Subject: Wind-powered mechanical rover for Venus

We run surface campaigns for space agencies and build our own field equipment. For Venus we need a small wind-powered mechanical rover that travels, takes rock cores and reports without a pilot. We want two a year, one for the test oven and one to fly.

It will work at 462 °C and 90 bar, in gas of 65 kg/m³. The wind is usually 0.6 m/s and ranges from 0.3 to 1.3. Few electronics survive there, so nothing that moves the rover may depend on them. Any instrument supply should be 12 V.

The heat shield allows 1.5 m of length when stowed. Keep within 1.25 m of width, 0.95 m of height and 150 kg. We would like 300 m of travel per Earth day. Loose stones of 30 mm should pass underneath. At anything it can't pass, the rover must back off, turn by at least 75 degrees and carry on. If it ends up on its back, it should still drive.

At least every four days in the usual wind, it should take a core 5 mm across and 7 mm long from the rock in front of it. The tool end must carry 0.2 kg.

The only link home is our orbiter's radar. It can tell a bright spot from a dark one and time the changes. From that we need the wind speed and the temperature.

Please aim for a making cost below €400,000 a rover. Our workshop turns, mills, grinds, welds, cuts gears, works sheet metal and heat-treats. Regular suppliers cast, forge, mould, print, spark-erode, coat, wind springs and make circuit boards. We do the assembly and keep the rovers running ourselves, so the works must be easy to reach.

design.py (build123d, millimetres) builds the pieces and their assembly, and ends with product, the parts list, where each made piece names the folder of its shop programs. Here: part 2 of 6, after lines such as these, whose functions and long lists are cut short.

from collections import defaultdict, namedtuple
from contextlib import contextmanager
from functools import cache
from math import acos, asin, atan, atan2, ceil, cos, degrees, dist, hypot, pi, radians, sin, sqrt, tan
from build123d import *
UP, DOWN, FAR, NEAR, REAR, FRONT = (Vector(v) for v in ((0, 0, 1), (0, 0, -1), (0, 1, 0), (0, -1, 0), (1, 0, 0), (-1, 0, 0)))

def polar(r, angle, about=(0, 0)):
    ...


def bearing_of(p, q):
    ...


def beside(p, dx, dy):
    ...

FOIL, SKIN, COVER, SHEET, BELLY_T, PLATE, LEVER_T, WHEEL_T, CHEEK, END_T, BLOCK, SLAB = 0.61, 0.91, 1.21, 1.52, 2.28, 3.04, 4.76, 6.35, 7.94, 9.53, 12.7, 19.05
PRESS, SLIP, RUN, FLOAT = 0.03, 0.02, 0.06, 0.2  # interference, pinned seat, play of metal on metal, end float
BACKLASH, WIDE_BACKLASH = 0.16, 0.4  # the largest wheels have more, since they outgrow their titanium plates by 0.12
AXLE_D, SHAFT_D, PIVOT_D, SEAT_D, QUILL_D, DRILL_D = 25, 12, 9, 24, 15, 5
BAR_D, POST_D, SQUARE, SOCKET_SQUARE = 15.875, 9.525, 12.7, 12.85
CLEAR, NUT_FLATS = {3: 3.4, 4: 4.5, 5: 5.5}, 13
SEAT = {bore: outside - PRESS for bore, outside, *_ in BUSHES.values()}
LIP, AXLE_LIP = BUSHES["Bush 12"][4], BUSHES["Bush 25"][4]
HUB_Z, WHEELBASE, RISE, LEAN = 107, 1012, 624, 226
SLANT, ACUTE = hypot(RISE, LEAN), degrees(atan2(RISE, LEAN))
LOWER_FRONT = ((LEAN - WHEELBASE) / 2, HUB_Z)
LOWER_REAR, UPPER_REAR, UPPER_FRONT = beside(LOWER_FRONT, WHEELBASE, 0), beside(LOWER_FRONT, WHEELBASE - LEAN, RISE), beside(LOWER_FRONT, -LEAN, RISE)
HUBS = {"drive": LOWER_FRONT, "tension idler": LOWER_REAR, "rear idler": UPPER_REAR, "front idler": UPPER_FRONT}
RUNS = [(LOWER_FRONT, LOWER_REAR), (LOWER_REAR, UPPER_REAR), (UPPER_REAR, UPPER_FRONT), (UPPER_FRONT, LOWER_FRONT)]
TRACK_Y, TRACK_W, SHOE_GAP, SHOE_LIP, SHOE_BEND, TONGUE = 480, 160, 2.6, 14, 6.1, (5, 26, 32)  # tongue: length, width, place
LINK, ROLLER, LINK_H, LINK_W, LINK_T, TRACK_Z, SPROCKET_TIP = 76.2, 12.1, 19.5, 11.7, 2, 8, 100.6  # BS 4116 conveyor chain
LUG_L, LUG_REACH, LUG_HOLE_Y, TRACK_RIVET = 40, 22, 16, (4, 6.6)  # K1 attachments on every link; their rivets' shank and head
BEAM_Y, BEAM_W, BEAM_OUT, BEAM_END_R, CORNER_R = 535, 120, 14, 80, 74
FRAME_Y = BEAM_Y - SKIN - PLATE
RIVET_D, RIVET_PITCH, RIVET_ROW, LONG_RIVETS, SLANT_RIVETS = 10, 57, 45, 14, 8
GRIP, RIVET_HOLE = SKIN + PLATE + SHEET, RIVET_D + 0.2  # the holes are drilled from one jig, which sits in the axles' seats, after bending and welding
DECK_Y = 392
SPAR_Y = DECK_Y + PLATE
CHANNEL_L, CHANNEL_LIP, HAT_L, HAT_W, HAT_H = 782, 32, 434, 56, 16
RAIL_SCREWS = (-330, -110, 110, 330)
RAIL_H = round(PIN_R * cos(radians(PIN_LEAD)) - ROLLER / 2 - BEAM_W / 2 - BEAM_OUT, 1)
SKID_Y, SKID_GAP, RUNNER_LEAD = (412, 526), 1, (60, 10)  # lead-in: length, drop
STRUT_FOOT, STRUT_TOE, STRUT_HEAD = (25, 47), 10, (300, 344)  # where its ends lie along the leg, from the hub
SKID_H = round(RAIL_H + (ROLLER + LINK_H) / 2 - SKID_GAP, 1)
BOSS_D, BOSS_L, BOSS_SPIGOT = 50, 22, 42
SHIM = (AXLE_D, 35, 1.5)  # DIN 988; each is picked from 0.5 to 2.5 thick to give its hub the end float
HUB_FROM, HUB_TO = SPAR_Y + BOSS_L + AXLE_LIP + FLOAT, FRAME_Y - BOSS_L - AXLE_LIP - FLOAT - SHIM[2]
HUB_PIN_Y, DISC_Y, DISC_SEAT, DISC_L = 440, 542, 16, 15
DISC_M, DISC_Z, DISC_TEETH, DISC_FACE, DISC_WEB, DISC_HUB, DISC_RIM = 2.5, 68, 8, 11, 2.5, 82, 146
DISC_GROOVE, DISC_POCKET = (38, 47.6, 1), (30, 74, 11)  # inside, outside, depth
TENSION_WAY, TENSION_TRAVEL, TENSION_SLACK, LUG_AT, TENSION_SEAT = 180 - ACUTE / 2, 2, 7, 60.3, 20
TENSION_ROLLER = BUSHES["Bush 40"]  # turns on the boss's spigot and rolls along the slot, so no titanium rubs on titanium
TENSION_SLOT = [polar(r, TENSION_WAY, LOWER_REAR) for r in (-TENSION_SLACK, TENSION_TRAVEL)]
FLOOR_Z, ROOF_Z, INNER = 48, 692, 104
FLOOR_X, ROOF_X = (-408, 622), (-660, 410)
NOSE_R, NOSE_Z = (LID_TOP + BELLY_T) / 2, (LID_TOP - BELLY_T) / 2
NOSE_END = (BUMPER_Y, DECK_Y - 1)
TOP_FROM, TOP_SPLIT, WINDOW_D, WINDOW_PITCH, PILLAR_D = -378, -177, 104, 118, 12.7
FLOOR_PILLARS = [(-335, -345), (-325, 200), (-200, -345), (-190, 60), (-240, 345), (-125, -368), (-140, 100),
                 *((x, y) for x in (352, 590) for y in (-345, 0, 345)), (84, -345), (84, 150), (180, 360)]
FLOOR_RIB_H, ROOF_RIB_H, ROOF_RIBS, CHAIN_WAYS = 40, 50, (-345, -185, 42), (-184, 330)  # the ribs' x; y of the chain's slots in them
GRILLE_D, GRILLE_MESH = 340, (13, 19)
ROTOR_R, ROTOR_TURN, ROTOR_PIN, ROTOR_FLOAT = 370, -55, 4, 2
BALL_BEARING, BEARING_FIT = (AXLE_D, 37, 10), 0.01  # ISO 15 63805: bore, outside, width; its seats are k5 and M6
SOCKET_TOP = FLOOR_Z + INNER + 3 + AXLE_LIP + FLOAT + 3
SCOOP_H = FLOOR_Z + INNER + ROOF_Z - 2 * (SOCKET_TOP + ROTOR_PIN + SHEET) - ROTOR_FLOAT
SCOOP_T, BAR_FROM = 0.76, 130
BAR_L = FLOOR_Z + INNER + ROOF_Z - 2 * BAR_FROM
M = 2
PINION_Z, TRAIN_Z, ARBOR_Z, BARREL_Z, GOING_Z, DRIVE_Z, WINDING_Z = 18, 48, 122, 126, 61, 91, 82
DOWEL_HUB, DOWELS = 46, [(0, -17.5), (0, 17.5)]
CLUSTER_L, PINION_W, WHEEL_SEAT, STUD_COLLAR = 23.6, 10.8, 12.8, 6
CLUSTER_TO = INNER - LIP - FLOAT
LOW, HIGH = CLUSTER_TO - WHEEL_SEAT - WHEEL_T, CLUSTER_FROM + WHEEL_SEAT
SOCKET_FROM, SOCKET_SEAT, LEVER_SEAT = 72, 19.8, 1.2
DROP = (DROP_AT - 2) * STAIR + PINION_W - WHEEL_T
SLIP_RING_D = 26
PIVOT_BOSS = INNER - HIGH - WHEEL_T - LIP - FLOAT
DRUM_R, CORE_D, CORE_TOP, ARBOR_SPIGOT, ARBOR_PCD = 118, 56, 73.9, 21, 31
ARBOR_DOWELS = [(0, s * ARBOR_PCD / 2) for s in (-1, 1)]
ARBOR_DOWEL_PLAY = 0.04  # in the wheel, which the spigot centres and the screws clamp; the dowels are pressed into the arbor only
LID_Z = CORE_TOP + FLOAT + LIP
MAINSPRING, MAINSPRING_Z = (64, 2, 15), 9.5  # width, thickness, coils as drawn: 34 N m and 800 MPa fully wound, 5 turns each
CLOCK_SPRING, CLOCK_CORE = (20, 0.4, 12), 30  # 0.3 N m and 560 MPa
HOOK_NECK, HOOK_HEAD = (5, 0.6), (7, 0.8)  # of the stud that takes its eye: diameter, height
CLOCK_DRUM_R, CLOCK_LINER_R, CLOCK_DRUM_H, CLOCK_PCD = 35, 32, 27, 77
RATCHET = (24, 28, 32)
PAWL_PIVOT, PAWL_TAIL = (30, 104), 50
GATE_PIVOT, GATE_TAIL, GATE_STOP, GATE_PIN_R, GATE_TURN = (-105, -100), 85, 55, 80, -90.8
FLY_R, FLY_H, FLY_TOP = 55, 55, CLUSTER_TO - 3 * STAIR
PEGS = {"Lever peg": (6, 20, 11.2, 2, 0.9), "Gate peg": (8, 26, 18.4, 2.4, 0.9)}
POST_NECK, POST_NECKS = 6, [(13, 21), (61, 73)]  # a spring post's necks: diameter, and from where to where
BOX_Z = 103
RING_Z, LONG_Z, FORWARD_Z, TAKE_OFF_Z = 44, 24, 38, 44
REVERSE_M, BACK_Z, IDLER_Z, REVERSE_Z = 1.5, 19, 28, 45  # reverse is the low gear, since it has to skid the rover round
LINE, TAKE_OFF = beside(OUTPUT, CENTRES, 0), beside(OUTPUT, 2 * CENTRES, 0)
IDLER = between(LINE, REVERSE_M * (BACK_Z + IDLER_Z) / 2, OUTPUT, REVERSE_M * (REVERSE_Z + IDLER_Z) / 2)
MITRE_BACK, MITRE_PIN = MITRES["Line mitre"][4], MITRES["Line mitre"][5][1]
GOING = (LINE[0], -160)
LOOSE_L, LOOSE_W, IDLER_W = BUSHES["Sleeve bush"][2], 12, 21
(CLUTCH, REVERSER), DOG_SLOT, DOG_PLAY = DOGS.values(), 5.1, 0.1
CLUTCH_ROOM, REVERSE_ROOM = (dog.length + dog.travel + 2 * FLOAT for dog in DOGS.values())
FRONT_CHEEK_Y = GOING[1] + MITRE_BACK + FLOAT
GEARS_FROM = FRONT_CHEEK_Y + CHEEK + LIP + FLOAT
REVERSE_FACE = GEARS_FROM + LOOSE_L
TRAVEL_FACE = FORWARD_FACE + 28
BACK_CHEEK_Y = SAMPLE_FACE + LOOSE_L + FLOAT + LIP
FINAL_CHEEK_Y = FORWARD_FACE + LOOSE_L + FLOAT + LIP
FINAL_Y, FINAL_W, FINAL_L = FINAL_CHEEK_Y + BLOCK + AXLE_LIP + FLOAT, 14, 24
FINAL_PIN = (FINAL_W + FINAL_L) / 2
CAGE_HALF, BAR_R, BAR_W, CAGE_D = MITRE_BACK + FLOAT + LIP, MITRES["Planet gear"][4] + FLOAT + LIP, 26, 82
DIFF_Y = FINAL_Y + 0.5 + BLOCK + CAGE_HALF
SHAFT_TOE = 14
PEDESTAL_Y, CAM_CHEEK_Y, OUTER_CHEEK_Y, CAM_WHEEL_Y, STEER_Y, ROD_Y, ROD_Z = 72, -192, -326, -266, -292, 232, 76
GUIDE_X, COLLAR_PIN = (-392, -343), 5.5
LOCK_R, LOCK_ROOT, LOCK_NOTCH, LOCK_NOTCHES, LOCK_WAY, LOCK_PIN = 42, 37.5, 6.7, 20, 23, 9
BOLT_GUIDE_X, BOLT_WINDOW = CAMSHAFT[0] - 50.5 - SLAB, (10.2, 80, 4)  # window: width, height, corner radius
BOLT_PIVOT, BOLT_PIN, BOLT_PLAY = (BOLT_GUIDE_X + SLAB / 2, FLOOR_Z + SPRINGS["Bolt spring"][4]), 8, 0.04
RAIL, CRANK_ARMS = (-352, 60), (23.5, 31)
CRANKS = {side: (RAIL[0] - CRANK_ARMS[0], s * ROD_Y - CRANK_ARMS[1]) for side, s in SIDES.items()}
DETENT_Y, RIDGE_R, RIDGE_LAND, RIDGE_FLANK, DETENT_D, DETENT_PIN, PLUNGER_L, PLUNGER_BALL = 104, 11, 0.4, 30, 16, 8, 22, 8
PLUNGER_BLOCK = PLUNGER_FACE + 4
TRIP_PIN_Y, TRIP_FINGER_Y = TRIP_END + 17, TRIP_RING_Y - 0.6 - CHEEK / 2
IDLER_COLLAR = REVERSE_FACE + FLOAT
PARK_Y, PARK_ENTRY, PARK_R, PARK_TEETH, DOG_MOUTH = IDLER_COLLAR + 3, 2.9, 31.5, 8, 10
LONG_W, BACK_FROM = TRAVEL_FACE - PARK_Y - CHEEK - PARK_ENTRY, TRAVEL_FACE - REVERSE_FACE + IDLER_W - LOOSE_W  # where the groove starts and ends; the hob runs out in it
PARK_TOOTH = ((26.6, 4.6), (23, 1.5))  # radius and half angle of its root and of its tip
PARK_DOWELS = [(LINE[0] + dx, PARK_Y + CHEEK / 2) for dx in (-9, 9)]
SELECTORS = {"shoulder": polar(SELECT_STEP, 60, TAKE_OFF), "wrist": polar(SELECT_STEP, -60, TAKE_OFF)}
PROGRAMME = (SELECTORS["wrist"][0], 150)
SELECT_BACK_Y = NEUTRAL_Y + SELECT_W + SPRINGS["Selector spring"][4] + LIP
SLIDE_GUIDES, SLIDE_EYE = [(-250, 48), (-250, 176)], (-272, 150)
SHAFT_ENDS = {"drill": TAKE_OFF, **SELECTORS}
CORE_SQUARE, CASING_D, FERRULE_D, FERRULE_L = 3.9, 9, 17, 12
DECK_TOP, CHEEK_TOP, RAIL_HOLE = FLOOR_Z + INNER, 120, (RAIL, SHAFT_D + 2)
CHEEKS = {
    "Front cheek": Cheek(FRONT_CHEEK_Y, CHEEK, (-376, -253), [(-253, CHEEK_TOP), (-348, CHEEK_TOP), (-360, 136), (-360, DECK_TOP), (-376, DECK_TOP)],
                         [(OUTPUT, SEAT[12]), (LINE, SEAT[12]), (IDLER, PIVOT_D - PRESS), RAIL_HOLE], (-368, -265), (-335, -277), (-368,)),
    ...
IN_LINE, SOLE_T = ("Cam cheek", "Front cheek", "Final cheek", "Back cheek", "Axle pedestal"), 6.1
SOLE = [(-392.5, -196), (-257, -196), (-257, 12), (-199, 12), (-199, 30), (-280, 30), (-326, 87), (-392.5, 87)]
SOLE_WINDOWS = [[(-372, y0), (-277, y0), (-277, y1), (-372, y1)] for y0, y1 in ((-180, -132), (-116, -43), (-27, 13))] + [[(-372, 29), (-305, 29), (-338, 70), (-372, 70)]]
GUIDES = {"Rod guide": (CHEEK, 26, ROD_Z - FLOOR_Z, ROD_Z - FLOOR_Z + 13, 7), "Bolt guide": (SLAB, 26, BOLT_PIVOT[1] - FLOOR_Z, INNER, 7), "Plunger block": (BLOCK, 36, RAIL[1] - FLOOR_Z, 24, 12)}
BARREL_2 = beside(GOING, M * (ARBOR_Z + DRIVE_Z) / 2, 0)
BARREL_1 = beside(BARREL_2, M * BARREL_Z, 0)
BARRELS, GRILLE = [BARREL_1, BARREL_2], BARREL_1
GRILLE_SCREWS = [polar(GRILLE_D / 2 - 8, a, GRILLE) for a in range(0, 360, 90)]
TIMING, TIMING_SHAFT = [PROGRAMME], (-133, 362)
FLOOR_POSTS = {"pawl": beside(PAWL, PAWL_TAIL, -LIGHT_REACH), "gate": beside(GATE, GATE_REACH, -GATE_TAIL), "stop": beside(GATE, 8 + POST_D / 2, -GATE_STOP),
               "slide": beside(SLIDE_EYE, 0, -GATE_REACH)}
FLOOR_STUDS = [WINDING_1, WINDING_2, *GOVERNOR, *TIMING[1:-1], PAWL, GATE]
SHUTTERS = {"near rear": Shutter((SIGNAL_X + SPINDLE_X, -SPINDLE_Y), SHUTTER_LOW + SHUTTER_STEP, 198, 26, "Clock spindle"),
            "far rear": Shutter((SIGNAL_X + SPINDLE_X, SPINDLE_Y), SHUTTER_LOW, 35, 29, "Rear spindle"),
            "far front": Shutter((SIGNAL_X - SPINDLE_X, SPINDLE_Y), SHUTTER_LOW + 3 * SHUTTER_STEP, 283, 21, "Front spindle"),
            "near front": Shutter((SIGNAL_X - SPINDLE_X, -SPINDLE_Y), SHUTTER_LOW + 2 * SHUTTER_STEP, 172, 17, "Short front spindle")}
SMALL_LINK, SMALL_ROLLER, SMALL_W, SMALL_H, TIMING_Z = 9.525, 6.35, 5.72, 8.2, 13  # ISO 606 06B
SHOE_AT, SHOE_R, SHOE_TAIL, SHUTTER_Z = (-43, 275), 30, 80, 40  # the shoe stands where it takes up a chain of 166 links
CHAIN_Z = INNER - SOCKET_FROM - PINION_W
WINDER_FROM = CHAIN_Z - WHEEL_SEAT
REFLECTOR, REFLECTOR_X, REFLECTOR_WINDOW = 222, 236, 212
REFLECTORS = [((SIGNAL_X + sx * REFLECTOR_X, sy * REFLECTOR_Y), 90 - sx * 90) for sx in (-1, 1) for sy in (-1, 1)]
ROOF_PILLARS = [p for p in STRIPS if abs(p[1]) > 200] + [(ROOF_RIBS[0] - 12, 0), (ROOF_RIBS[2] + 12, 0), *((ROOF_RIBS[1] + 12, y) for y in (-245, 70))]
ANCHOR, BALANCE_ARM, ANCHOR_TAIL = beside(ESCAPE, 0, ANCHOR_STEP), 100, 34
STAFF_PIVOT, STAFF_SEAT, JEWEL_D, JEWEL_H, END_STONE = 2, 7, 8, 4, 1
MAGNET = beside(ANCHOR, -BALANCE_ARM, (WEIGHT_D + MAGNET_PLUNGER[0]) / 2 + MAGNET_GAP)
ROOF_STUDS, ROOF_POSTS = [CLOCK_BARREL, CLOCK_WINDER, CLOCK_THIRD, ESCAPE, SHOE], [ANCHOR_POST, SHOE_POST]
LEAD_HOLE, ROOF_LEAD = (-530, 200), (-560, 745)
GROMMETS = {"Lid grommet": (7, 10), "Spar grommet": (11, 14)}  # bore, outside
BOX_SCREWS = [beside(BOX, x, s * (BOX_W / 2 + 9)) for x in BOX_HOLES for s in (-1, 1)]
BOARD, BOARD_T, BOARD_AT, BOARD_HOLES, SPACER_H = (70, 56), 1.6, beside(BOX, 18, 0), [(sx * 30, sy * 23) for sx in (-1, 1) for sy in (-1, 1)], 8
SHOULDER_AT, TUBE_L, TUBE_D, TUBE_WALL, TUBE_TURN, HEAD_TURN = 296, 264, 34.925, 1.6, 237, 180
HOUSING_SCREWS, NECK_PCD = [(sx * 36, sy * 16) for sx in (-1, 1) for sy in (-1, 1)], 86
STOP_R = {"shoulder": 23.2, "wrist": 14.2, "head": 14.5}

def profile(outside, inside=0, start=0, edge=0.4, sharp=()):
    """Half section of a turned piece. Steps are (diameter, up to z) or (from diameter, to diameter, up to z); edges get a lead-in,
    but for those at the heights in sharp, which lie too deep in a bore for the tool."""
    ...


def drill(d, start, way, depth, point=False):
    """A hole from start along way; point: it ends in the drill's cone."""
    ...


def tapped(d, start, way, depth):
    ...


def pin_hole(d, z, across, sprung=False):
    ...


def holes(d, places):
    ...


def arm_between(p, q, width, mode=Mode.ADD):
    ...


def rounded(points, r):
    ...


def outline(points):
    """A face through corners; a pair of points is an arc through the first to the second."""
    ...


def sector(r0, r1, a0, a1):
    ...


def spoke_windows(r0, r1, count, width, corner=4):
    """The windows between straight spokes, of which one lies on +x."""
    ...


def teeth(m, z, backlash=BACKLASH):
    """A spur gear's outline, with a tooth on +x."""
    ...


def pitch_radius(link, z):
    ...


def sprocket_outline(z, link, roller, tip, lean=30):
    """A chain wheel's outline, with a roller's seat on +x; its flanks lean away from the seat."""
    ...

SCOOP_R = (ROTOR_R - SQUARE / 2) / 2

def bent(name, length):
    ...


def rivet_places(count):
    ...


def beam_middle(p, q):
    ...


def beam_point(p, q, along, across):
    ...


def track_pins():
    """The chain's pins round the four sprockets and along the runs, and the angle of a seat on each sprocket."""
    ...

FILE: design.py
@cache
def shutter_pins():
    """The rollers of the shutter chain, round its five wheels and the shoe that presses from outside, and the angle of a seat on each wheel."""
    wheels = {name: (s.at, pitch_radius(SMALL_LINK, s.teeth)) for name, s in SHUTTERS.items()}
    wheels |= {"shoe": (SHOE_AT, -SHOE_R - SMALL_ROLLER / 2), "timing": (TIMING_SHAFT, pitch_radius(SMALL_LINK, TIMING_Z))}
    names = ["near rear", "far rear", "shoe", "timing", "far front", "near front"]
    wheels = [wheels[name] for name in names]
    normals = [bearing_of(p, q) - degrees(acos((r - s) / dist(p, q))) for (p, r), (q, s) in zip(wheels, wheels[1:] + wheels[:1])]
    legs = []
    for k, (p, r) in enumerate(wheels):
        q, s = wheels[(k + 1) % len(wheels)]
        chord, wrap = SMALL_LINK / (2 * r * asin(SMALL_LINK / 2 / r)), (normals[k] - normals[k - 1] + 180) % 360 - 180
        legs += [(radians(wrap) * r * chord, k, chord), (dist(polar(r, normals[k], p), polar(s, normals[k], q)), k, None)]
    pins, seats, s = [], {}, SMALL_LINK / 2
    for span, k, chord in legs:
        p, r = wheels[k]
        angles = []
        while s < span:
            if chord:
                angles.append(normals[k - 1] + degrees(s / chord / r))
            pins.append(polar(r, angles[-1], p) if chord else polar(s, normals[k] + 90, polar(r, normals[k], p)))
            s += SMALL_LINK
        seats |= {names[k]: angles[len(angles) // 2]} if chord else {}
        s -= span
    return pins, seats


def lighten(x0, x1, taken, room):
    """A top plate's holes: a honeycomb wherever the plate carries nothing, then ever smaller ones in what is left."""
    rows, web = round((2 * DECK_Y - WINDOW_PITCH) / (WINDOW_PITCH * 0.866)) + 1, 10
    comb = [(x0 + WINDOW_PITCH * (i + 0.55 + j % 2 / 2), (j - (rows - 1) / 2) * WINDOW_PITCH * 0.866) for j in range(rows) for i in range(round((x1 - x0) / WINDOW_PITCH))]
    grid = [(x, y) for x in range(x0, x1, 6) for y in range(-DECK_Y, DECK_Y, 6)]
    free = {p: min(p[0] - x0 - 12, x1 - p[0] - 12, DECK_Y - abs(p[1]) - 12, *(dist(p, q) - room.get(q, 14) for q in taken)) for p in comb + grid}
    for d, places in [(WINDOW_D, comb), *((d, grid) for d in range(WINDOW_D, 16, -8))]:
        cut = []
        for p in places:
            if free.get(p, 0) >= d / 2:
                cut.append(p)
                free = {q: min(r, dist(p, q) - d / 2 - web) for q, r in free.items() if r > web}
        if cut:
            holes(d, cut)


def stop_angles(name, swing):
    return [s * (swing + 2 * degrees(asin(1.5 / STOP_R[name]))) for s in (-1, 1)]


# ================================================================ tracks and side frames
def make_side_frame():
    with BuildPart() as part:
        with BuildSketch():
            with Locations(*HUBS.values()):
                Circle(CORNER_R)
            for p, q in RUNS:
                with Locations(beam_middle(p, q)):
                    Rectangle(dist(p, q), BEAM_W, rotation=bearing_of(p, q))
            for k, (p, q) in enumerate(RUNS):
                holes(RIVET_HOLE, [beam_point(p, q, *r) for r in rivet_places(SLANT_RIVETS if k % 2 else LONG_RIVETS)])
                for along in (-112, 112) if k % 2 else (-321, -107, 107, 321):  # lightening slots
                    arm_between(beam_point(p, q, along - 66, 0), beam_point(p, q, along + 66, 0), 66, Mode.SUBTRACT)
            holes(BOSS_SPIGOT + 0.2, [LOWER_FRONT, UPPER_REAR, UPPER_FRONT])
            arm_between(*TENSION_SLOT, TENSION_ROLLER[1] + 0.2, Mode.SUBTRACT)
        extrude(amount=PLATE)
    return part.part


def beam(length, rivets):
    with BuildPart() as part:
        with BuildSketch():
            Rectangle(length - BEAM_END_R, BEAM_W)
            holes(2 * BEAM_END_R, [(s * length / 2, BEAM_OUT) for s in (-1, 1)])
            holes(RIVET_HOLE, rivet_places(rivets))
        extrude(amount=SKIN)
    return part.part


def make_long_beam():
    return beam(WHEELBASE, LONG_RIVETS)


def make_slanted_beam():
    return beam(SLANT, SLANT_RIVETS)


def make_beam_channel():
    """Two of these box each long beam to its deck; the outer one carries the wear rail."""
    width = FRAME_Y - SPAR_Y
    with BuildPart() as part:
        bent("Beam channel", CHANNEL_L)
        for x, _ in rivet_places(LONG_RIVETS)[::2]:
            drill(RIVET_HOLE, (x, width / 2, BEAM_W / 2 - RIVET_ROW), NEAR, SHEET)
        for x in RAIL_SCREWS:
            drill(CLEAR[4], (x, TRACK_Y - SPAR_Y - width / 2, 0), UP, SHEET)
        with Locations((beam_middle(*RUNS[0])[0] - SELECTORS["shoulder"][0], -width / 2, CHANNEL_LIP)):  # clears a flexible shaft's ferrule
            Box(FERRULE_D + 5, 4 * SHEET, CHANNEL_LIP, mode=Mode.SUBTRACT)
    return part.part


def stiffener(screws):
    with BuildPart() as part:
        bent("Beam stiffener", HAT_L)
        for p in rivet_places(SLANT_RIVETS):
            drill(RIVET_HOLE, p, UP, SHEET)
        for p in screws:
            drill(CLEAR[5], p, UP, HAT_H)
    return part.part


def make_beam_stiffener():
    return stiffener([])


def make_shoulder_stiffener():
    return stiffener([beside(p, SLANT / 2 - SHOULDER_AT, 0) for p in HOUSING_SCREWS])


def runner(height, t):
    half, (lead, drop) = CHANNEL_L / 2, RUNNER_LEAD
    extrude(outline([(-half, 0), (half, 0), (half, height - drop), (half - lead, height), (lead - half, height), (-half, height - drop)]), t, dir=UP)


def make_wear_rail():
    with BuildPart() as part:
        runner(RAIL_H, CHEEK)
        for x in RAIL_SCREWS:
            tapped(4, (x, 0, CHEEK / 2), FAR, 8)
    return part.part


def make_skid():
    """Backs the track plates where a stone presses beside the chain."""
    with BuildPart() as part:
        runner(SKID_H, SHEET)
    return part.part


def make_knee_strut():
    """Lies behind a rear leg and braces its middle from the floor's spar, so the roof doesn't sway on a side slope."""
    corners = [(SPAR_Y, STRUT_FOOT[1]), (SPAR_Y, STRUT_FOOT[0]), (SPAR_Y + STRUT_TOE, STRUT_FOOT[0]), *((FRAME_Y - HAT_H, along) for along in STRUT_HEAD)]
    with BuildPart() as part:
        extrude(outline(corners), PLATE, dir=UP)
    return part.part


def chain_links():
    """The middle and the direction of each link of a track."""
    pins, _ = track_pins()
    return [(((p[0] + q[0]) / 2, (p[1] + q[1]) / 2), bearing_of(p, q)) for p, q in zip(pins, pins[1:] + pins[:1])]


def chain_lugs(inside):
    """The two that are bent out from a link's plates, on its -y side."""
    with BuildPart(mode=Mode.PRIVATE) as part:
        for s in (-1, 1):
            with Locations((0, (LINK_T - LINK_H) / 2, s * (inside + LUG_REACH) / 2)):
                Box(LUG_L, LINK_T, LUG_REACH - inside)
            drill(TRACK_RIVET[0] + 0.1, (0, -LINK_H / 2, s * LUG_HOLE_Y), FAR, LINK_T)
    return part.part


def make_track_chain():
    pins, _ = track_pins()
    lugs = [chain_lugs(LINK_W / 2 + (k + 0.5) * LINK_T) for k in (0, 1)]
    with BuildPart() as part:
        for k in (0, 1):
            with BuildSketch(*[Plane.XY.offset(s * (LINK_W / 2 + (k + 0.5) * LINK_T) - LINK_T / 2) for s in (-1, 1)]):
                for p, q in list(zip(pins, pins[1:] + pins[:1]))[k::2]:
                    arm_between(p, q, LINK_H)
            extrude(amount=LINK_T)
        with Locations(*pins):
            Cylinder(ROLLER / 2, LINK_W + LINK_T)
        add([Location((*p, 0), way) * lugs[k % 2] for k, (p, way) in enumerate(chain_links())])
    return part.part


def make_track_plate():
    """Of hard strip, and riveted so that it stays hard: a quarter of the rover on a stone at its edge bends it to 680 MPa, and it springs back."""
    length, (tongue, width, place), (shank, head) = LINK - SHOE_GAP, TONGUE, TRACK_RIVET
    with BuildPart() as part:
        bent("Track plate", length)
        with Locations(*[(length / 2, s * place, SHEET / 2) for s in (-1, 1)]):
            Box(2 * tongue, width, SHEET)
        with Locations(*[(-length / 2, s * place, SHEET / 2) for s in (-1, 1)]):
            Box(2 * tongue, width + 2, SHEET, mode=Mode.SUBTRACT)
        with Locations(*[Location((0, s * LUG_HOLE_Y, 0), (180, 0, 0)) for s in (-1, 1)]):
            CounterSinkHole((shank + 0.1) / 2, head / 2, 2 * SHEET, 90)
    return part.part


def make_track_rivet():
    """Drawn as set; its head lies flush in the sole."""
    (shank, head), grip = TRACK_RIVET, SHEET + LINK_T
    with BuildPart() as part:
        revolve(profile([(1.5 * shank, -grip), (shank, (shank - head) / 2), (shank, head, 0)], start=-grip - shank / 2, edge=0), Axis.Z)
    return part.part


def shim(bore, outside, t):
    with BuildPart() as part:
        revolve(profile([(outside, t)], bore + 0.1, edge=0), Axis.Z)
    return part.part


def make_shim():
    return shim(*SHIM)


def make_sprocket():
    with BuildPart() as part:
        with BuildSketch():
            add(sprocket_outline(TRACK_Z, LINK, ROLLER, SPROCKET_TIP))
            add(spoke_windows(30, 82, 4, 14), mode=Mode.SUBTRACT)
            Circle(32.2 / 2, mode=Mode.SUBTRACT)
        extrude(amount=WHEEL_T)
    return part.part


def make_sprocket_hub():
    with BuildPart() as part:
        revolve(profile([(32, HUB_PIN_Y - HUB_FROM - 10), (40, TRACK_Y - WHEEL_T / 2 - HUB_FROM), (32, HUB_TO - HUB_FROM)], AXLE_D + SLIP), Axis.Z)
        pin_hole(8, HUB_PIN_Y - HUB_FROM, 40)
    return part.part


def axle(inner_y, steps, pins):
    """An axle, measured outward from the rover's middle; its outer end takes the wheel disc."""
    end = DISC_Y + DISC_L - 0.5
    with BuildPart() as part:
        revolve(profile([*steps, (AXLE_D, DISC_Y), (DISC_SEAT - RUN, end)], start=inner_y, edge=0.6), Axis.Z)
        tapped(10, (0, 0, end), DOWN, 17)
        for d, y in [(8, HUB_PIN_Y), *pins]:
            pin_hole(d, y, AXLE_D)
    return part.part


def make_idler_axle():
    return axle(DECK_Y + 1, [], [])


def quill(side, plate_t):
    """Where a half shaft starts in the differential, the step that runs in the cage, and its side gear's pin."""
    apex = side * DIFF_Y
    return apex + SHAFT_TOE, (QUILL_D, apex + CAGE_HALF + plate_t + FLOAT), (5, apex + MITRE_PIN)


def make_near_half_shaft():
    start, step, pin = quill(-1, BLOCK)
    return axle(start, [step], [pin, (8, END_T / 2 - STEER_Y + LOCK_PIN)])


def make_far_half_shaft():
    return axle(TRIP_PIN_Y - 8, [], [(8, TRIP_PIN_Y)])


def make_wheel_disc():
    tip = DISC_M * (DISC_Z + 2)
    with BuildPart() as part:
        revolve(profile([(tip - 14, DISC_FACE - 2), (tip - 14, tip - 18, DISC_FACE)], DISC_SEAT + SLIP), Axis.Z)
        extrude(teeth(DISC_M, DISC_Z) - Face(Wire.make_circle(tip / 2 - 8)), DISC_TEETH, dir=UP)
        revolve(profile([(DISC_RIM, DISC_L)], DISC_HUB, start=DISC_WEB, edge=0), Axis.Z, mode=Mode.SUBTRACT)
        revolve(profile([(DISC_HUB, DISC_L - 3), (DISC_HUB, DISC_HUB - 6, DISC_L)], DISC_SEAT + SLIP), Axis.Z)
        for (inside, outside, depth), z in ((DISC_GROOVE, DISC_L - DISC_GROOVE[2]), (DISC_POCKET, 0)):
            revolve(profile([(outside, z + depth)], inside, start=z, edge=0), Axis.Z, mode=Mode.SUBTRACT)
    return part.part


def boss(length, bore=SEAT[25]):
    revolve(profile([(BOSS_SPIGOT, 0), (BOSS_D, length)], bore, start=-3), Axis.Z)


def make_axle_boss():
    """Welded in on a mandrel. Each axle runs in two bushes only, which stand far enough apart to bear 0.7 out of line."""
    with BuildPart() as part:
        boss(BOSS_L)
    return part.part


def make_tension_boss():
    """Its spigot carries the roller; the pocket seats the spring."""
    bore, _, length, _, lip = TENSION_ROLLER
    with BuildPart() as part:
        revolve(profile([(bore, lip), (BOSS_D, BOSS_L)], SEAT[25], start=-length), Axis.Z)
        drill(17, (TENSION_SEAT, 0, BOSS_L / 2), REAR, BOSS_D / 2 - TENSION_SEAT + 1)
    return part.part


def make_tension_lug():
    with BuildPart() as part:
        extrude(outline([(-BOSS_L / 2, -12), (0, -12), (polar(12, 0), (0, 12)), (-BOSS_L / 2, 12)]), BLOCK, dir=UP)
        drill(8, (0, 0, 0), UP, BLOCK)
    return part.part


def make_spring_cup():
    with BuildPart() as part:
        revolve(profile([(10.4, 0), (17, 4)], start=-4), Axis.Z)
    return part.part


# ================================================================ decks and rotor
def spar(x0, x1, mid):
    with Locations(((x0 + x1) / 2, mid)):
        SlotCenterToCenter(x1 - x0, 2 * NOSE_R + 1)
    holes(52, [((x0 + x1) / 2 + k * 62, mid) for k in range(-3, 7)])  # vents


def make_floor_spar():
    with BuildPart() as part:
        with BuildSketch():
            spar(*FLOOR_X, FLOOR_Z + NOSE_Z)
            holes(BOSS_SPIGOT + 0.2, [LOWER_FRONT])
            arm_between(*TENSION_SLOT, TENSION_ROLLER[1] + 0.2, Mode.SUBTRACT)
            holes(FERRULE_D + 0.2, SHAFT_ENDS.values())
        extrude(amount=PLATE)
    return part.part


def make_roof_spar():
    with BuildPart() as part:
        with BuildSketch():
            spar(*ROOF_X, ROOF_Z + NOSE_Z)
            holes(BOSS_SPIGOT + 0.2, [UPPER_FRONT, UPPER_REAR])
            holes(GROMMETS["Spar grommet"][1] + 0.3, [ROOF_LEAD])
        extrude(amount=PLATE)
    return part.part


def deck(x0, x1, play=0):
    with Locations(((x0 + x1) / 2, 0)):
        Rectangle(x1 - x0 - play, 2 * DECK_Y - play)


PIVOTS = [*CRANKS.values(), *SLIDE_GUIDES]


def guide_screws(name, x, y):
    t, *_, apart = GUIDES[name]
    return [(x + t / 2, y + s * apart) for s in (-1, 1)]


def cheek_feet(names, kind):
    """The places of their screws ("below") or of their "dowels", which set them in line."""
    return [(name, (x, y + c.t / 2)) for name, c in CHEEKS.items() if name in names for y in [c.y, *[SELECT_BACK_Y] * (name == "Selector cheek")] for x in getattr(c, kind)]


ON_BELLY = [name for name in CHEEKS if name not in IN_LINE]
SOLE_SCREWS, SOLE_DOWELS = ([p for _, p in cheek_feet(IN_LINE, kind)] for kind in ("below", "dowels"))

def foot_screws():
    """Where screws come up through the belly alone, into the other cheeks and the guides."""
    feet = [p for _, p in cheek_feet(ON_BELLY, "below")] + [p for x in GUIDE_X for s in (-1, 1) for p in guide_screws("Rod guide", x, s * ROD_Y)]
    feet += [p for x in (PLUNGER_BLOCK, -PLUNGER_BLOCK - BLOCK) for p in guide_screws("Plunger block", RAIL[0] + x, DETENT_Y)]
    return feet + guide_screws("Bolt guide", BOLT_GUIDE_X, STEER_Y)


def head_screws():
    """What takes the drive's reaction is screwed to the top plate as well."""
    return [(x, c.y + c.t / 2) for c in CHEEKS.values() for x in c.above] + guide_screws("Bolt guide", BOLT_GUIDE_X, STEER_Y)


def make_sole_plate():
    with BuildPart() as part:
        with BuildSketch():
            add(rounded(SOLE, 4))
            add([rounded(window, 6) for window in SOLE_WINDOWS], mode=Mode.SUBTRACT)
            holes(CLEAR[4], SOLE_SCREWS)
            holes(4 + SLIP, SOLE_DOWELS)
        extrude(amount=SOLE_T)
    return part.part


def make_belly():
    """Of the sole plate's dowels only the front cheek's fit it, next to the going shaft."""
    fitted = [p for _, p in cheek_feet([*ON_BELLY, "Front cheek"], "dowels")]
    with BuildPart() as part:
        with BuildSketch():
            deck(*FLOOR_X)
            holes(CLEAR[5], FLOOR_PILLARS)
            holes(CLEAR[4], foot_screws() + SOLE_SCREWS + [p for p in SOLE_DOWELS if p not in fitted])
            holes(4 + SLIP, fitted)
            holes(8 - PRESS, FLOOR_STUDS + BARRELS)
            holes(6 - PRESS, FLOOR_POSTS.values())
            holes(5 + SLIP, PIVOTS)
            holes(16.2, [GOING])
            holes(SEAT[9], [PROGRAMME])
        extrude(amount=BELLY_T)
    return part.part


def rib(height):
    with Locations((0, height / 2)):
        Rectangle(2 * DECK_Y, height)


def make_floor_rib():
    """Carries the barrels and the pillars to the spars; the barrels' wheels mesh in its notch."""
    with BuildPart() as part:
        with BuildSketch():
            rib(FLOOR_RIB_H)
            with Locations((BARREL_1[1], 0)):
                RectangleRounded(76, 2 * (LIP + WHEEL_T + 2), 4, mode=Mode.SUBTRACT)
        extrude(amount=BELLY_T)
    return part.part


def make_roof_rib():
    """Carries the clock and the roof's cover to the spars."""
    with BuildPart() as part:
        with BuildSketch():
            rib(ROOF_RIB_H)
            with Locations(*[(y, CHAIN_Z + LEVER_T / 2) for y in CHAIN_WAYS]):
                SlotOverall(44, 18, mode=Mode.SUBTRACT)
        extrude(amount=COVER)
    return part.part


def top_plate(x0, x1):
    sockets, board = [(0, 0), TIMING_SHAFT], [beside(BOARD_AT, *p) for p in BOARD_HOLES]
    taken = [*FLOOR_PILLARS, *BARRELS, *FLOOR_STUDS, *FLOOR_POSTS.values(), GOING, PROGRAMME, *sockets, *GRILLE_SCREWS, *BOX_SCREWS, *board, *head_screws()]
    with BuildPart() as part:
        with BuildSketch():
            deck(x0, x1, 0.6)
            lighten(x0, x1, taken, dict.fromkeys(sockets, 32) | dict.fromkeys(head_screws(), 24))
            holes(CLEAR[5], FLOOR_PILLARS)
            holes(8.03, FLOOR_STUDS + BARRELS)
            holes(6.03, FLOOR_POSTS.values())
            holes(CLEAR[4], head_screws())
            holes(16.2, [GOING])
            holes(SEAT[9], [PROGRAMME])
            holes(BOSS_SPIGOT + 0.2, sockets)
            holes(4, GRILLE_SCREWS + BOX_SCREWS)
            holes(3, board)
        extrude(amount=PLATE)
    return part.part


def make_floor_top_plate():
    return top_plate(TOP_SPLIT, FLOOR_X[1])


def make_gearbox_plate():
    """Comes off by itself, to reach the gearbox and the cams."""
    return top_plate(TOP_FROM, TOP_SPLIT)


def floor_lid(x):
    """The lid parts at both upright shafts, so its halves slide out under the rotor."""
    half, gap = DECK_Y - 0.3, 0.2 if x > 0 else -0.2
    seam = [beside(p, gap, 0) for p in ((0, -half), (0, 0), TIMING_SHAFT, (TIMING_SHAFT[0], half))]
    with BuildPart() as part:
        with BuildSketch():
            add(outline([*seam, (x - gap, half), (x - gap, -half)][::1 if x < 0 else -1]))
            holes(GRILLE_D - 34, [GRILLE])
            holes(BOSS_SPIGOT + 4, [(0, 0), TIMING_SHAFT])
            holes(CLEAR[5], [*FLOOR_PILLARS, BARREL_2])
            holes(CLEAR[4], GRILLE_SCREWS + BOX_SCREWS + head_screws())
            holes(CLEAR[3], [beside(BOARD_AT, *p) for p in BOARD_HOLES])
        extrude(amount=SKIN)
    return part.part


def make_front_lid():
    return floor_lid(FLOOR_X[0])


def make_rear_lid():
    return floor_lid(FLOOR_X[1])


def make_grille():
    d, pitch = GRILLE_MESH
    mesh = [((i + j % 2 / 2) * pitch, j * pitch * 0.866) for i in range(-9, 9) for j in range(-9, 10)]
    with BuildPart() as part:
        with BuildSketch():
            Circle(GRILLE_D / 2)
            holes(d, [p for p in mesh if hypot(*p) < GRILLE_D / 2 - 22])
            holes(CLEAR[4], [beside(p, -GRILLE[0], -GRILLE[1]) for p in GRILLE_SCREWS])
        extrude(amount=SKIN)
    return part.part


def make_roof_bed():
    with BuildPart() as part:
        with BuildSketch():
            deck(*ROOF_X)
            holes(CLEAR[5], ROOF_PILLARS)
            holes(8 - PRESS, ROOF_STUDS)
            holes(6 - PRESS, ROOF_POSTS)
            holes(JEWEL_D - PRESS, [ANCHOR])
            holes(SEAT[9], [s.at for s in SHUTTERS.values()])
            holes(24, [centre for centre, _ in REFLECTORS])  # what dust a reflector catches falls through
            holes(BOSS_SPIGOT + 0.2, [(0, 0), TIMING_SHAFT])
        extrude(amount=COVER)
    return part.part


def roof_openings():
    for centre, way in REFLECTORS:
        add(rounded([polar(REFLECTOR_WINDOW / sqrt(3), way + 120 * k, centre) for k in range(3)], 2), mode=Mode.SUBTRACT)
    holes(CLEAR[5], ROOF_PILLARS)
    holes(CLEAR[4], [MAGNET])
    holes(GROMMETS["Lid grommet"][1] + 0.3, [LEAD_HOLE])


def make_roof_top_plate():
    spindles, inner = [s.at for s in SHUTTERS.values()], REFLECTOR / sqrt(12)
    wells = {polar(r, way + 120 * k, centre): inner - r / 2 + 14 for centre, way in REFLECTORS for k in range(3) for r in range(0, round(2 * inner), 24)}
    taken = [*ROOF_PILLARS, *ROOF_STUDS, *ROOF_POSTS, ANCHOR, MAGNET, LEAD_HOLE, *spindles, *wells]
    with BuildPart() as part:
        with BuildSketch():
            deck(*ROOF_X, 0.6)
            lighten(*ROOF_X, taken, wells)
            roof_openings()
            holes(8.03, ROOF_STUDS)
            holes(6.03, ROOF_POSTS)
            holes(JEWEL_D - PRESS, [ANCHOR])
            holes(SEAT[9], spindles)
        extrude(amount=BELLY_T)
    return part.part


def make_roof_lid():
    with BuildPart() as part:
        with BuildSketch():
            deck(*ROOF_X, 0.6)
            roof_openings()
            holes(14, [s.at for s in SHUTTERS.values()])
        extrude(amount=FOIL)
    return part.part


def make_nose():
    with BuildPart() as part:
        bent("Nose", 2 * DECK_Y)
    return part.part


def make_nose_end():
    """Carries the bumper on to the spar. It is butt-welded to the bumper all round, so the shell takes the moment at the push rod."""
    with BuildPart() as part:
        bent("Bumper", NOSE_END[1] - NOSE_END[0])
    return part.part


def make_pillar():
    with BuildPart() as part:
        revolve(profile([(PILLAR_D, INNER)]), Axis.Z)
        tapped(5, (0, 0, 0), UP, 12)
        tapped(5, (0, 0, INNER), DOWN, 12)
    return part.part


def make_scoop():
    with BuildPart() as part:
        bent("Scoop", SCOOP_H)
    return part.part


def make_scoop_rib():
    """Stiffens the rims of both scoops at each end of the rotor."""
    with BuildPart() as part:
        with BuildSketch():
            Circle(22)
            with PolarLocations(SCOOP_R + SQUARE / 2, 2):
                add(sector(SCOOP_R - 14, SCOOP_R + 2, 0, 180))
            Rectangle(SQUARE + 0.2, SQUARE + 0.2, mode=Mode.SUBTRACT)
        extrude(amount=SHEET)
    return part.part


BAR_PINS = (SOCKET_TOP - BAR_FROM + ROTOR_PIN / 2, BAR_L + BAR_FROM - SOCKET_TOP - ROTOR_PIN / 2 - ROTOR_FLOAT)


def make_square_shaft():
    """One carries the rotor; the other brings the chain's turns down to the programme cams."""
    with BuildPart() as part:
        Box(SQUARE, SQUARE, BAR_L, align=(Align.CENTER, Align.CENTER, Align.MIN))
        for z in BAR_PINS:
            pin_hole(ROTOR_PIN, z, SQUARE)
    return part.part


def make_socket_boss():
    _, outside, width = BALL_BEARING
    with BuildPart() as part:
        boss(width - 1, [(outside - BEARING_FIT, width - 3), (outside - 3, width - 1)])
    return part.part


def make_shaft_socket():
    """Runs in a deck and takes a square shaft, which floats in it as it grows."""
    length = SOCKET_TOP - FLOOR_Z - SOCKET_FROM
    with BuildPart() as part:
        revolve(profile([(SEAT_D, SOCKET_SEAT), (AXLE_D, INNER + 3 - SOCKET_FROM), (29, length - 3), (38, length)]), Axis.Z)
        Box(SOCKET_SQUARE, SOCKET_SQUARE, 3 * length, mode=Mode.SUBTRACT)
    return part.part


def make_bearing_inner():
    bore, _, width = BALL_BEARING
    with BuildPart() as part:
        revolve(profile([(29, 3), (33, width - 3), (29, width)], bore - BEARING_FIT, edge=0.3), Axis.Z)
    return part.part


def make_bearing_outer():
    _, outside, width = BALL_BEARING
    with BuildPart() as part:
        revolve(profile([(outside, width)], [(31, 2.95), (33.05, width - 2.95), (31, width)], edge=0.3), Axis.Z)
    return part.part


# ================================================================ clockwork
def pinion(m, z, width, hub, length, bore, start=0):
    """Teeth from start to width, and a hub on to length."""
    extrude(Plane.XY.offset(start) * teeth(m, z), width - start, dir=UP)
    if length > width:
        revolve(profile([(hub, length)], start=width - 1), Axis.Z)
    revolve(profile([(bore + 0.8, bore, start + 0.4), (bore, length - 0.4), (bore, bore + 0.8, length)], start=start, edge=0), Axis.Z, mode=Mode.SUBTRACT)


def wheel(z, bore, spokes, m=M, backlash=BACKLASH):
    with BuildSketch() as sketch:
        add(teeth(m, z, backlash))
        add(spoke_windows(*spokes), mode=Mode.SUBTRACT)
        Circle(bore / 2, mode=Mode.SUBTRACT)
    return sketch.sketch


def make_socket_pinion():
    with BuildPart() as part:
        pinion(M, PINION_Z, PINION_W, 30, SOCKET_SEAT, SEAT_D - PRESS)
    return part.part


def cluster_pinion(longer):
    with BuildPart() as part:
        revolve(profile([(30, WHEEL_SEAT + longer), (SEAT_D, CLUSTER_L + longer)], start=1), Axis.Z)
        pinion(M, PINION_Z, PINION_W, SEAT_D - 1, CLUSTER_L + longer, SEAT[12])
    return part.part


def make_cluster_pinion():
    return cluster_pinion(0)


def make_drop_pinion():
    return cluster_pinion(DROP)


def make_train_wheel():
    with BuildPart() as part:
        extrude(wheel(TRAIN_Z, SEAT_D - PRESS, (19, 39, 5, 7, 3)), WHEEL_T, dir=UP)
    return part.part


def make_going_wheel():
    with BuildPart() as part:
        extrude(wheel(GOING_Z, SEAT_D - PRESS, (20, 52, 5, 9)), WHEEL_T, dir=UP)
    return part.part


def make_winding_wheel():
    with BuildPart() as part:
        extrude(wheel(WINDING_Z, SEAT_D - PRESS, (20, 73, 5, 9)), WHEEL_T, dir=UP)
    return part.part


def make_programme_wheel():
    with BuildPart() as part:
        extrude(wheel(TRAIN_Z, SHAFT_D - PRESS, (15, 39, 5, 7, 3)), WHEEL_T, dir=UP)
    return part.part


def make_slip_wheel():
    with BuildPart() as part:
        extrude(wheel(TRAIN_Z, SLIP_RING_D - PRESS, (19, 39, 5, 7, 3)), WHEEL_T, dir=UP)
    return part.part


def slip_ring(width):
    with BuildPart() as part:
        revolve(profile([(SLIP_RING_D, width)], SEAT_D - PRESS, edge=0), Axis.Z)
    return part.part


def make_slip_ring():
    return slip_ring(WHEEL_T)


def make_cam_slip_ring():
    return slip_ring(END_T)


def make_drive_wheel():
    with BuildPart() as part:
        with BuildSketch():
            add(wheel(DRIVE_Z, SEAT_D - PRESS, (26, 81, 5, 12), backlash=WIDE_BACKLASH))
            holes(5 - PRESS, DOWELS)
        extrude(amount=WHEEL_T)
    return part.part


def make_arbor_wheel():
    with BuildPart() as part:
        with BuildSketch():
            add(wheel(ARBOR_Z, ARBOR_SPIGOT + SLIP, (30, 111, 4, 18), backlash=WIDE_BACKLASH))
            holes(CLEAR[5], [polar(ARBOR_PCD / 2, 45 + 90 * k) for k in range(4)])
            holes(5 + ARBOR_DOWEL_PLAY, ARBOR_DOWELS)
            holes(10 - PRESS, [(GATE_PIN_R, 0)])
        extrude(amount=WHEEL_T)
    return part.part


def make_barrel_wheel():
    with BuildPart() as part:
        extrude(wheel(BARREL_Z, SEAT[40], (33, 113, 6, 10), backlash=WIDE_BACKLASH), WHEEL_T, dir=UP)
    return part.part


DRUM_H = LID_Z + PLATE - LIP - WHEEL_T


def make_barrel_drum():
    with BuildPart() as part:
        bent("Barrel drum", DRUM_H)
        for k in range(4):
            with Locations(Rot(45 + 90 * k, 0, 0) * Pos(DRUM_H / 2, DRUM_R, 0)):
                Box(2 * PLATE, 8, 12.3, mode=Mode.SUBTRACT)
    return part.part


def make_barrel_lid():
    with BuildPart() as part:
        with BuildSketch():
            Circle(DRUM_R - SHEET - 0.2)
            with PolarLocations(DRUM_R - 3, 4):
                Rectangle(6, 12)
            add(spoke_windows(33, 106, 4, 12), mode=Mode.SUBTRACT)
            Circle(SEAT[40] / 2, mode=Mode.SUBTRACT)
        extrude(amount=PLATE)
    return part.part


def make_arbor():
    with BuildPart() as part:
        revolve(profile([(40, LIP + WHEEL_T + FLOAT), (CORE_D, CORE_TOP), (40, HIGH), (ARBOR_SPIGOT, CLUSTER_TO)], SEAT[12], start=LIP), Axis.Z)
        for k in range(4):
            tapped(5, (*polar(ARBOR_PCD / 2, 45 + 90 * k), HIGH), DOWN, 11)
        for p in ARBOR_DOWELS:
            drill(5 - PRESS, (*p, HIGH), DOWN, 12, point=True)
        drill(8 - PRESS, (CORE_D / 2 + 1, 0, MAINSPRING_Z + MAINSPRING[0] / 2), FRONT, CORE_D / 2 - 4)
    return part.part


def power_spring(width, t, coils, core, drum, head, neck, lift=0):
    """A spiral of half turns. The eye goes over the hook's head and pulls on its neck, and the second coil lifts over it;
    the last half turn is the bridle, which slips in the drum when fully wound."""
    step = (drum - t - core - lift) / (2 * coils - 1)
    radii = [core, core, *(core + lift + k * step for k in range(1, 2 * coils)), drum - t]
    with BuildPart() as part:
        with BuildSketch():
            for k, (a, b) in enumerate(zip(radii, radii[1:])):
                start = 180 * k - 90
                add(sector((a + b) / 2, (a + b) / 2 + t, start, start + 180).translate(polar((a - b) / 2, start)))
        extrude(amount=width)
        drill(head + 0.2, (0, (head - neck) / 2 + 0.05, width / 2), REAR, core + t + 0.3)
    return part.part


def make_mainspring():
    return power_spring(*MAINSPRING, CORE_D / 2, DRUM_R - SHEET, 8, 8)


def make_clock_spring():
    return power_spring(*CLOCK_SPRING, CLOCK_CORE / 2, CLOCK_LINER_R, HOOK_HEAD[0], HOOK_NECK[0], lift=1)


def make_clock_hook():
    """Pressed into the arbor up to its neck."""
    with BuildPart() as part:
        revolve(profile([(4, 0), HOOK_NECK, (HOOK_HEAD[0], HOOK_NECK[1] + HOOK_HEAD[1])], start=-6, edge=0.2), Axis.Z)
    return part.part


def stud(spigot, steps):
    revolve(profile([(spigot, 0), *steps, (spigot, INNER + 2.2)], start=-2.2), Axis.Z)


def make_stud():
    with BuildPart() as part:
        stud(8, [(SHAFT_D, INNER)])
    return part.part


def make_barrel_stud():
    """Screwed to both plates, so that they share its barrel's weight and can't draw apart."""
    with BuildPart() as part:
        stud(8, [(SHAFT_D, INNER)])
        tapped(5, (0, 0, -2.2), UP, 14)
        tapped(5, (0, 0, INNER + 2.2), DOWN, 14)
    return part.part


def peg(name):
    d, length, at, width, depth = PEGS[name]
    return shaft(0, [(d, at - width / 2), (d - 2 * depth, at + width / 2), (d, length)])


def make_lever_peg():
    return peg("Lever peg")


def make_gate_peg():
    return peg("Gate peg")


def make_spring_post():
    with BuildPart() as part:
        stud(6, [*(step for low, high in POST_NECKS for step in ((POST_D, low), (POST_NECK, high))), (POST_D, INNER)])
    return part.part


def stud_collar(length):
    with BuildPart() as part:
        revolve(profile([(18, length)], SHAFT_D - PRESS), Axis.Z)
    return part.part


def make_stud_collar():
    return stud_collar(STUD_COLLAR)


def make_thrust_collar():
    return stud_collar(WINDER_FROM - 2 * (LIP + FLOAT))


def make_lever_hub():
    with BuildPart() as part:
        revolve(profile([(30, LEVER_SEAT), (SEAT_D, CLUSTER_L)], SEAT[12]), Axis.Z)
    return part.part


def make_ratchet():
    count, root, tip = RATCHET
    with BuildPart() as part:
        with BuildSketch():
            add(outline([polar(r, 360 * k / count + a) for k in range(count) for r, a in ((tip, -1), (tip, 0), (root, 0))]))
            Circle((SEAT_D - PRESS) / 2, mode=Mode.SUBTRACT)
        extrude(amount=PLATE)
    return part.part


def make_pawl():
    _, root, tip = RATCHET
    nose = [(root + 0.4, 0.4), (tip + 4, 0.4), (tip + 10, PAWL_PIVOT[1] - 10), (tip - 8, PAWL_PIVOT[1] - 10), (tip + 1.5, 9)]
    with BuildPart() as part:
        with BuildSketch():
            Circle(18)
            add(outline([beside(p, -PAWL_PIVOT[0], -PAWL_PIVOT[1]) for p in nose]))
            arm_between((0, 0), (PAWL_TAIL, 0), 14)
            holes(SEAT_D - PRESS, [(0, 0)])
            holes(6 - PRESS, [(PAWL_TAIL, 0)])
        extrude(amount=PLATE)
    return part.part


def make_gate_lever():
    """The arbor's pin stalls on the ramp until the springs have 6 N m to spare, then lifts it and runs for one turn."""
    with BuildPart() as part:
        with BuildSketch():
            Circle(19)
            add(rounded([(0, -14), (118, -2), (118, 21), (112, 21), (102, 11), (0, 13)], 2))
            arm_between((0, 0), (0, -GATE_TAIL), 16)
            holes(SEAT_D - PRESS, [(0, 0)])
            holes(8 - PRESS, [(0, -GATE_TAIL)])
        extrude(amount=WHEEL_T)
    return part.part


def make_fly_pinion():
    with BuildPart() as part:
        pinion(M, PINION_Z, PINION_W, SEAT_D, FLY_TOP - LIP, SEAT[12])
    return part.part


def make_fly_vane():
    with BuildPart() as part:
        with BuildSketch():
            Rectangle(FLY_R - SEAT_D / 2, FLY_H, align=Align.MIN)
        extrude(amount=SHEET)
    return part.part


def make_pivot_boss():
    with BuildPart() as part:
        revolve(profile([(16, 0), (22, PIVOT_BOSS)], SEAT[9], start=-2.2), Axis.Z)
    return part.part


HUB_L, HUB_PIN = 13, 6


def make_wheel_hub():
    with BuildPart() as part:
        revolve(profile([(30, HUB_L), (SEAT_D, HUB_L + WHEEL_T)], SHAFT_D + SLIP), Axis.Z)
        pin_hole(4, HUB_PIN, 30)
    return part.part


def dowel_hub(steps, bore, pin, at):
    """Pinned to its shaft; two dowels carry the torque on to a wheel."""
    with BuildPart() as part:
        revolve(profile(steps, bore + SLIP), Axis.Z)
        pin_hole(pin, at, DOWEL_HUB)
        for p in DOWELS:
            drill(5 - PRESS, p, UP, steps[0][1])
    return part.part


def make_drive_hub():
    return dowel_hub([(DOWEL_HUB, HUB_L), (SEAT_D, HUB_L + WHEEL_T)], SHAFT_D, 4, HUB_PIN)


def shaft(start, steps, pins=(), sprung=False):
    with BuildPart() as part:
        revolve(profile(steps, start=start), Axis.Z)
        for d, z in pins:
            pin_hole(d, z, QUILL_D, sprung)
    return part.part


def make_going_shaft():
    return shaft(-2, [(PIVOT_D, PIVOT_BOSS + LIP + FLOAT), (SHAFT_D, HIGH + WHEEL_T), (PIVOT_D, INNER + 2)], [(4, BOX_Z - FLOOR_Z - MITRE_PIN), (4, HIGH - HUB_L + HUB_PIN)])


# ================================================================ gearbox
def cheek(name):
    c = CHEEKS[name]
    with BuildPart() as part:
        with BuildSketch():
            add(rounded([*((x, FLOOR_Z) for x in c.foot), *c.corners], 3))
            for p, d in c.holes:
                holes(d, [p])
            if name == "Back cheek":  # the clutch slide passes under it
                with Locations((SLIDE_GUIDES[0][0], FLOOR_Z)):
                    RectangleRounded(26, 16, 3, mode=Mode.SUBTRACT)
        extrude(amount=c.t)
        for xs, z, way in ((c.below, FLOOR_Z, FAR), (c.above, DECK_TOP, NEAR)):
            for x in xs:
                tapped(4, (x, z, c.t / 2), way, 9.5)
        for x in c.dowels:
            drill(4 - PRESS, (x, FLOOR_Z, c.t / 2), FAR, 10, point=True)
    return part.part


def make_front_cheek():
    return cheek("Front cheek")


def make_final_cheek():
    return cheek("Final cheek")


def make_back_cheek():
    return cheek("Back cheek")


def make_cam_cheek():
    return cheek("Cam cheek")


def make_outer_cheek():
    return cheek("Outer cheek")


def make_selector_cheek():
    return cheek("Selector cheek")


def make_axle_pedestal():
    return cheek("Axle pedestal")


def guide(name, bore=0):
    t, width, low, height, apart = GUIDES[name]
    with BuildPart() as part:
        with BuildSketch():
            with Locations((0, height / 2 - low)):
                RectangleRounded(width, height, 3)
            if bore:
                Circle(bore / 2, mode=Mode.SUBTRACT)
        extrude(amount=t)
        for x in (-apart, apart):
            tapped(4, (x, -low, t / 2), FAR, 9.5)
            if height == INNER:
                tapped(4, (x, height - low, t / 2), NEAR, 9.5)
    return part.part


def make_rod_guide():
    return guide("Rod guide", SEAT[12])


def make_bolt_guide():
    """The bolt swings in its window, on a pin that both sides hold."""
    t, width, low, *_ = GUIDES["Bolt guide"]
    with BuildPart() as part:
        add(guide("Bolt guide"))
        with BuildSketch():
            with Locations((0, INNER / 2 - low)):
                RectangleRounded(*BOLT_WINDOW)
        extrude(amount=t, mode=Mode.SUBTRACT)
        pin_hole(BOLT_PIN, t / 2, width)
    return part.part


def make_plunger_block():
    return guide("Plunger block", 12)


def make_line_shaft():
    return shaft(GOING[1] + SHAFT_TOE, [(SHAFT_D, BACK_CHEEK_Y + CHEEK)], [(4, GOING[1] + MITRE_PIN), (5, TRAVEL_FACE + CLUTCH_ROOM / 2)])


def make_output_shaft():
    return shaft(CAM_WHEEL_Y, [(PIVOT_D, CAM_WHEEL_Y + 10), (SHAFT_D, BACK_CHEEK_Y - LIP - FLOAT), (PIVOT_D, BACK_CHEEK_Y + CHEEK)],
                 [(5, REVERSE_FACE + REVERSE_ROOM / 2), (4, FINAL_Y + FINAL_PIN)])


def dog_holes(dog, mouth=0):
    for k in range(6):
        at = polar(dog.pcd / 2, 30 + 60 * k)
        drill(7, at, UP, 5, point=True)
        if mouth:
            add(Solid.make_cone(mouth / 2, 0, mouth / 2, Plane(at)), mode=Mode.SUBTRACT)


def loose_gear(m, z, dog):
    """Runs free on its shaft until the dog's pins drop into the holes in its face."""
    with BuildPart() as part:
        pinion(m, z, LOOSE_W, SEAT_D, LOOSE_L, SEAT[12])
        dog_holes(dog)
    return part.part


def make_long_pinion():
    """Its large teeth drive forward, its small ones the reverse idler."""
    with BuildPart() as part:
        extrude(Plane.XY.offset(BACK_FROM) * teeth(REVERSE_M, BACK_Z), LOOSE_W, dir=UP)
        pinion(M, LONG_Z, LONG_W, SEAT_D, TRAVEL_FACE - GEARS_FROM, SEAT[12])
        dog_holes(CLUTCH, DOG_MOUTH)
    return part.part

def make_park_ring():
    """Its eye slides on the idler's stud, which takes the torque; its foot is dowelled to the clutch slide."""
    (root, wide), (tip, narrow), foot = *PARK_TOOTH, FLOOR_Z + FLOAT + LEVER_T
    ways = [gearbox_turns()[1] + 180 / LONG_Z + 360 * k / PARK_TEETH for k in range(PARK_TEETH)]
    bore = [p for a in ways for p in (polar(root, a - wide), polar(tip, a - narrow), polar(tip, a + narrow), polar(root, a + wide),
                                      (polar(root, a + 180 / PARK_TEETH), polar(root, a + 360 / PARK_TEETH - wide)))]
    with BuildPart() as part:
        with BuildSketch():
            with Locations(LINE):
                Circle(PARK_R)
            arm_between(IDLER, LINE, 26)
            with Locations((LINE[0], foot)):
                Rectangle(30, LINE[1] - foot, align=(Align.CENTER, Align.MIN))
            add(outline(bore).translate(LINE), mode=Mode.SUBTRACT)
            holes(SHAFT_D + 0.2, [IDLER])
        extrude(amount=CHEEK)
        for x, _ in PARK_DOWELS:
            drill(5, (x, foot, CHEEK / 2), FAR, 13, point=True)
    return part.part


def make_forward_wheel():
    return loose_gear(M, FORWARD_Z, REVERSER)


def make_reverse_wheel():
    return loose_gear(REVERSE_M, REVERSE_Z, REVERSER)


def make_take_off_wheel():
    return loose_gear(M, TAKE_OFF_Z, CLUTCH)


def make_reverse_idler():
    with BuildPart() as part:
        pinion(REVERSE_M, IDLER_Z, IDLER_W, SEAT_D, LOOSE_L + LIP, SEAT[12])
    return part.part


def make_idler_stud():
    """Held at both ends, between the front cheek and the final one."""
    face = FRONT_CHEEK_Y + CHEEK
    return shaft(-CHEEK, [(PIVOT_D, 0), (SHAFT_D, IDLER_COLLAR - face), (BAR_D, PARK_Y - 0.5 - face), (SHAFT_D, FINAL_CHEEK_Y - face),
                          (PIVOT_D, FINAL_CHEEK_Y + BLOCK - face)])
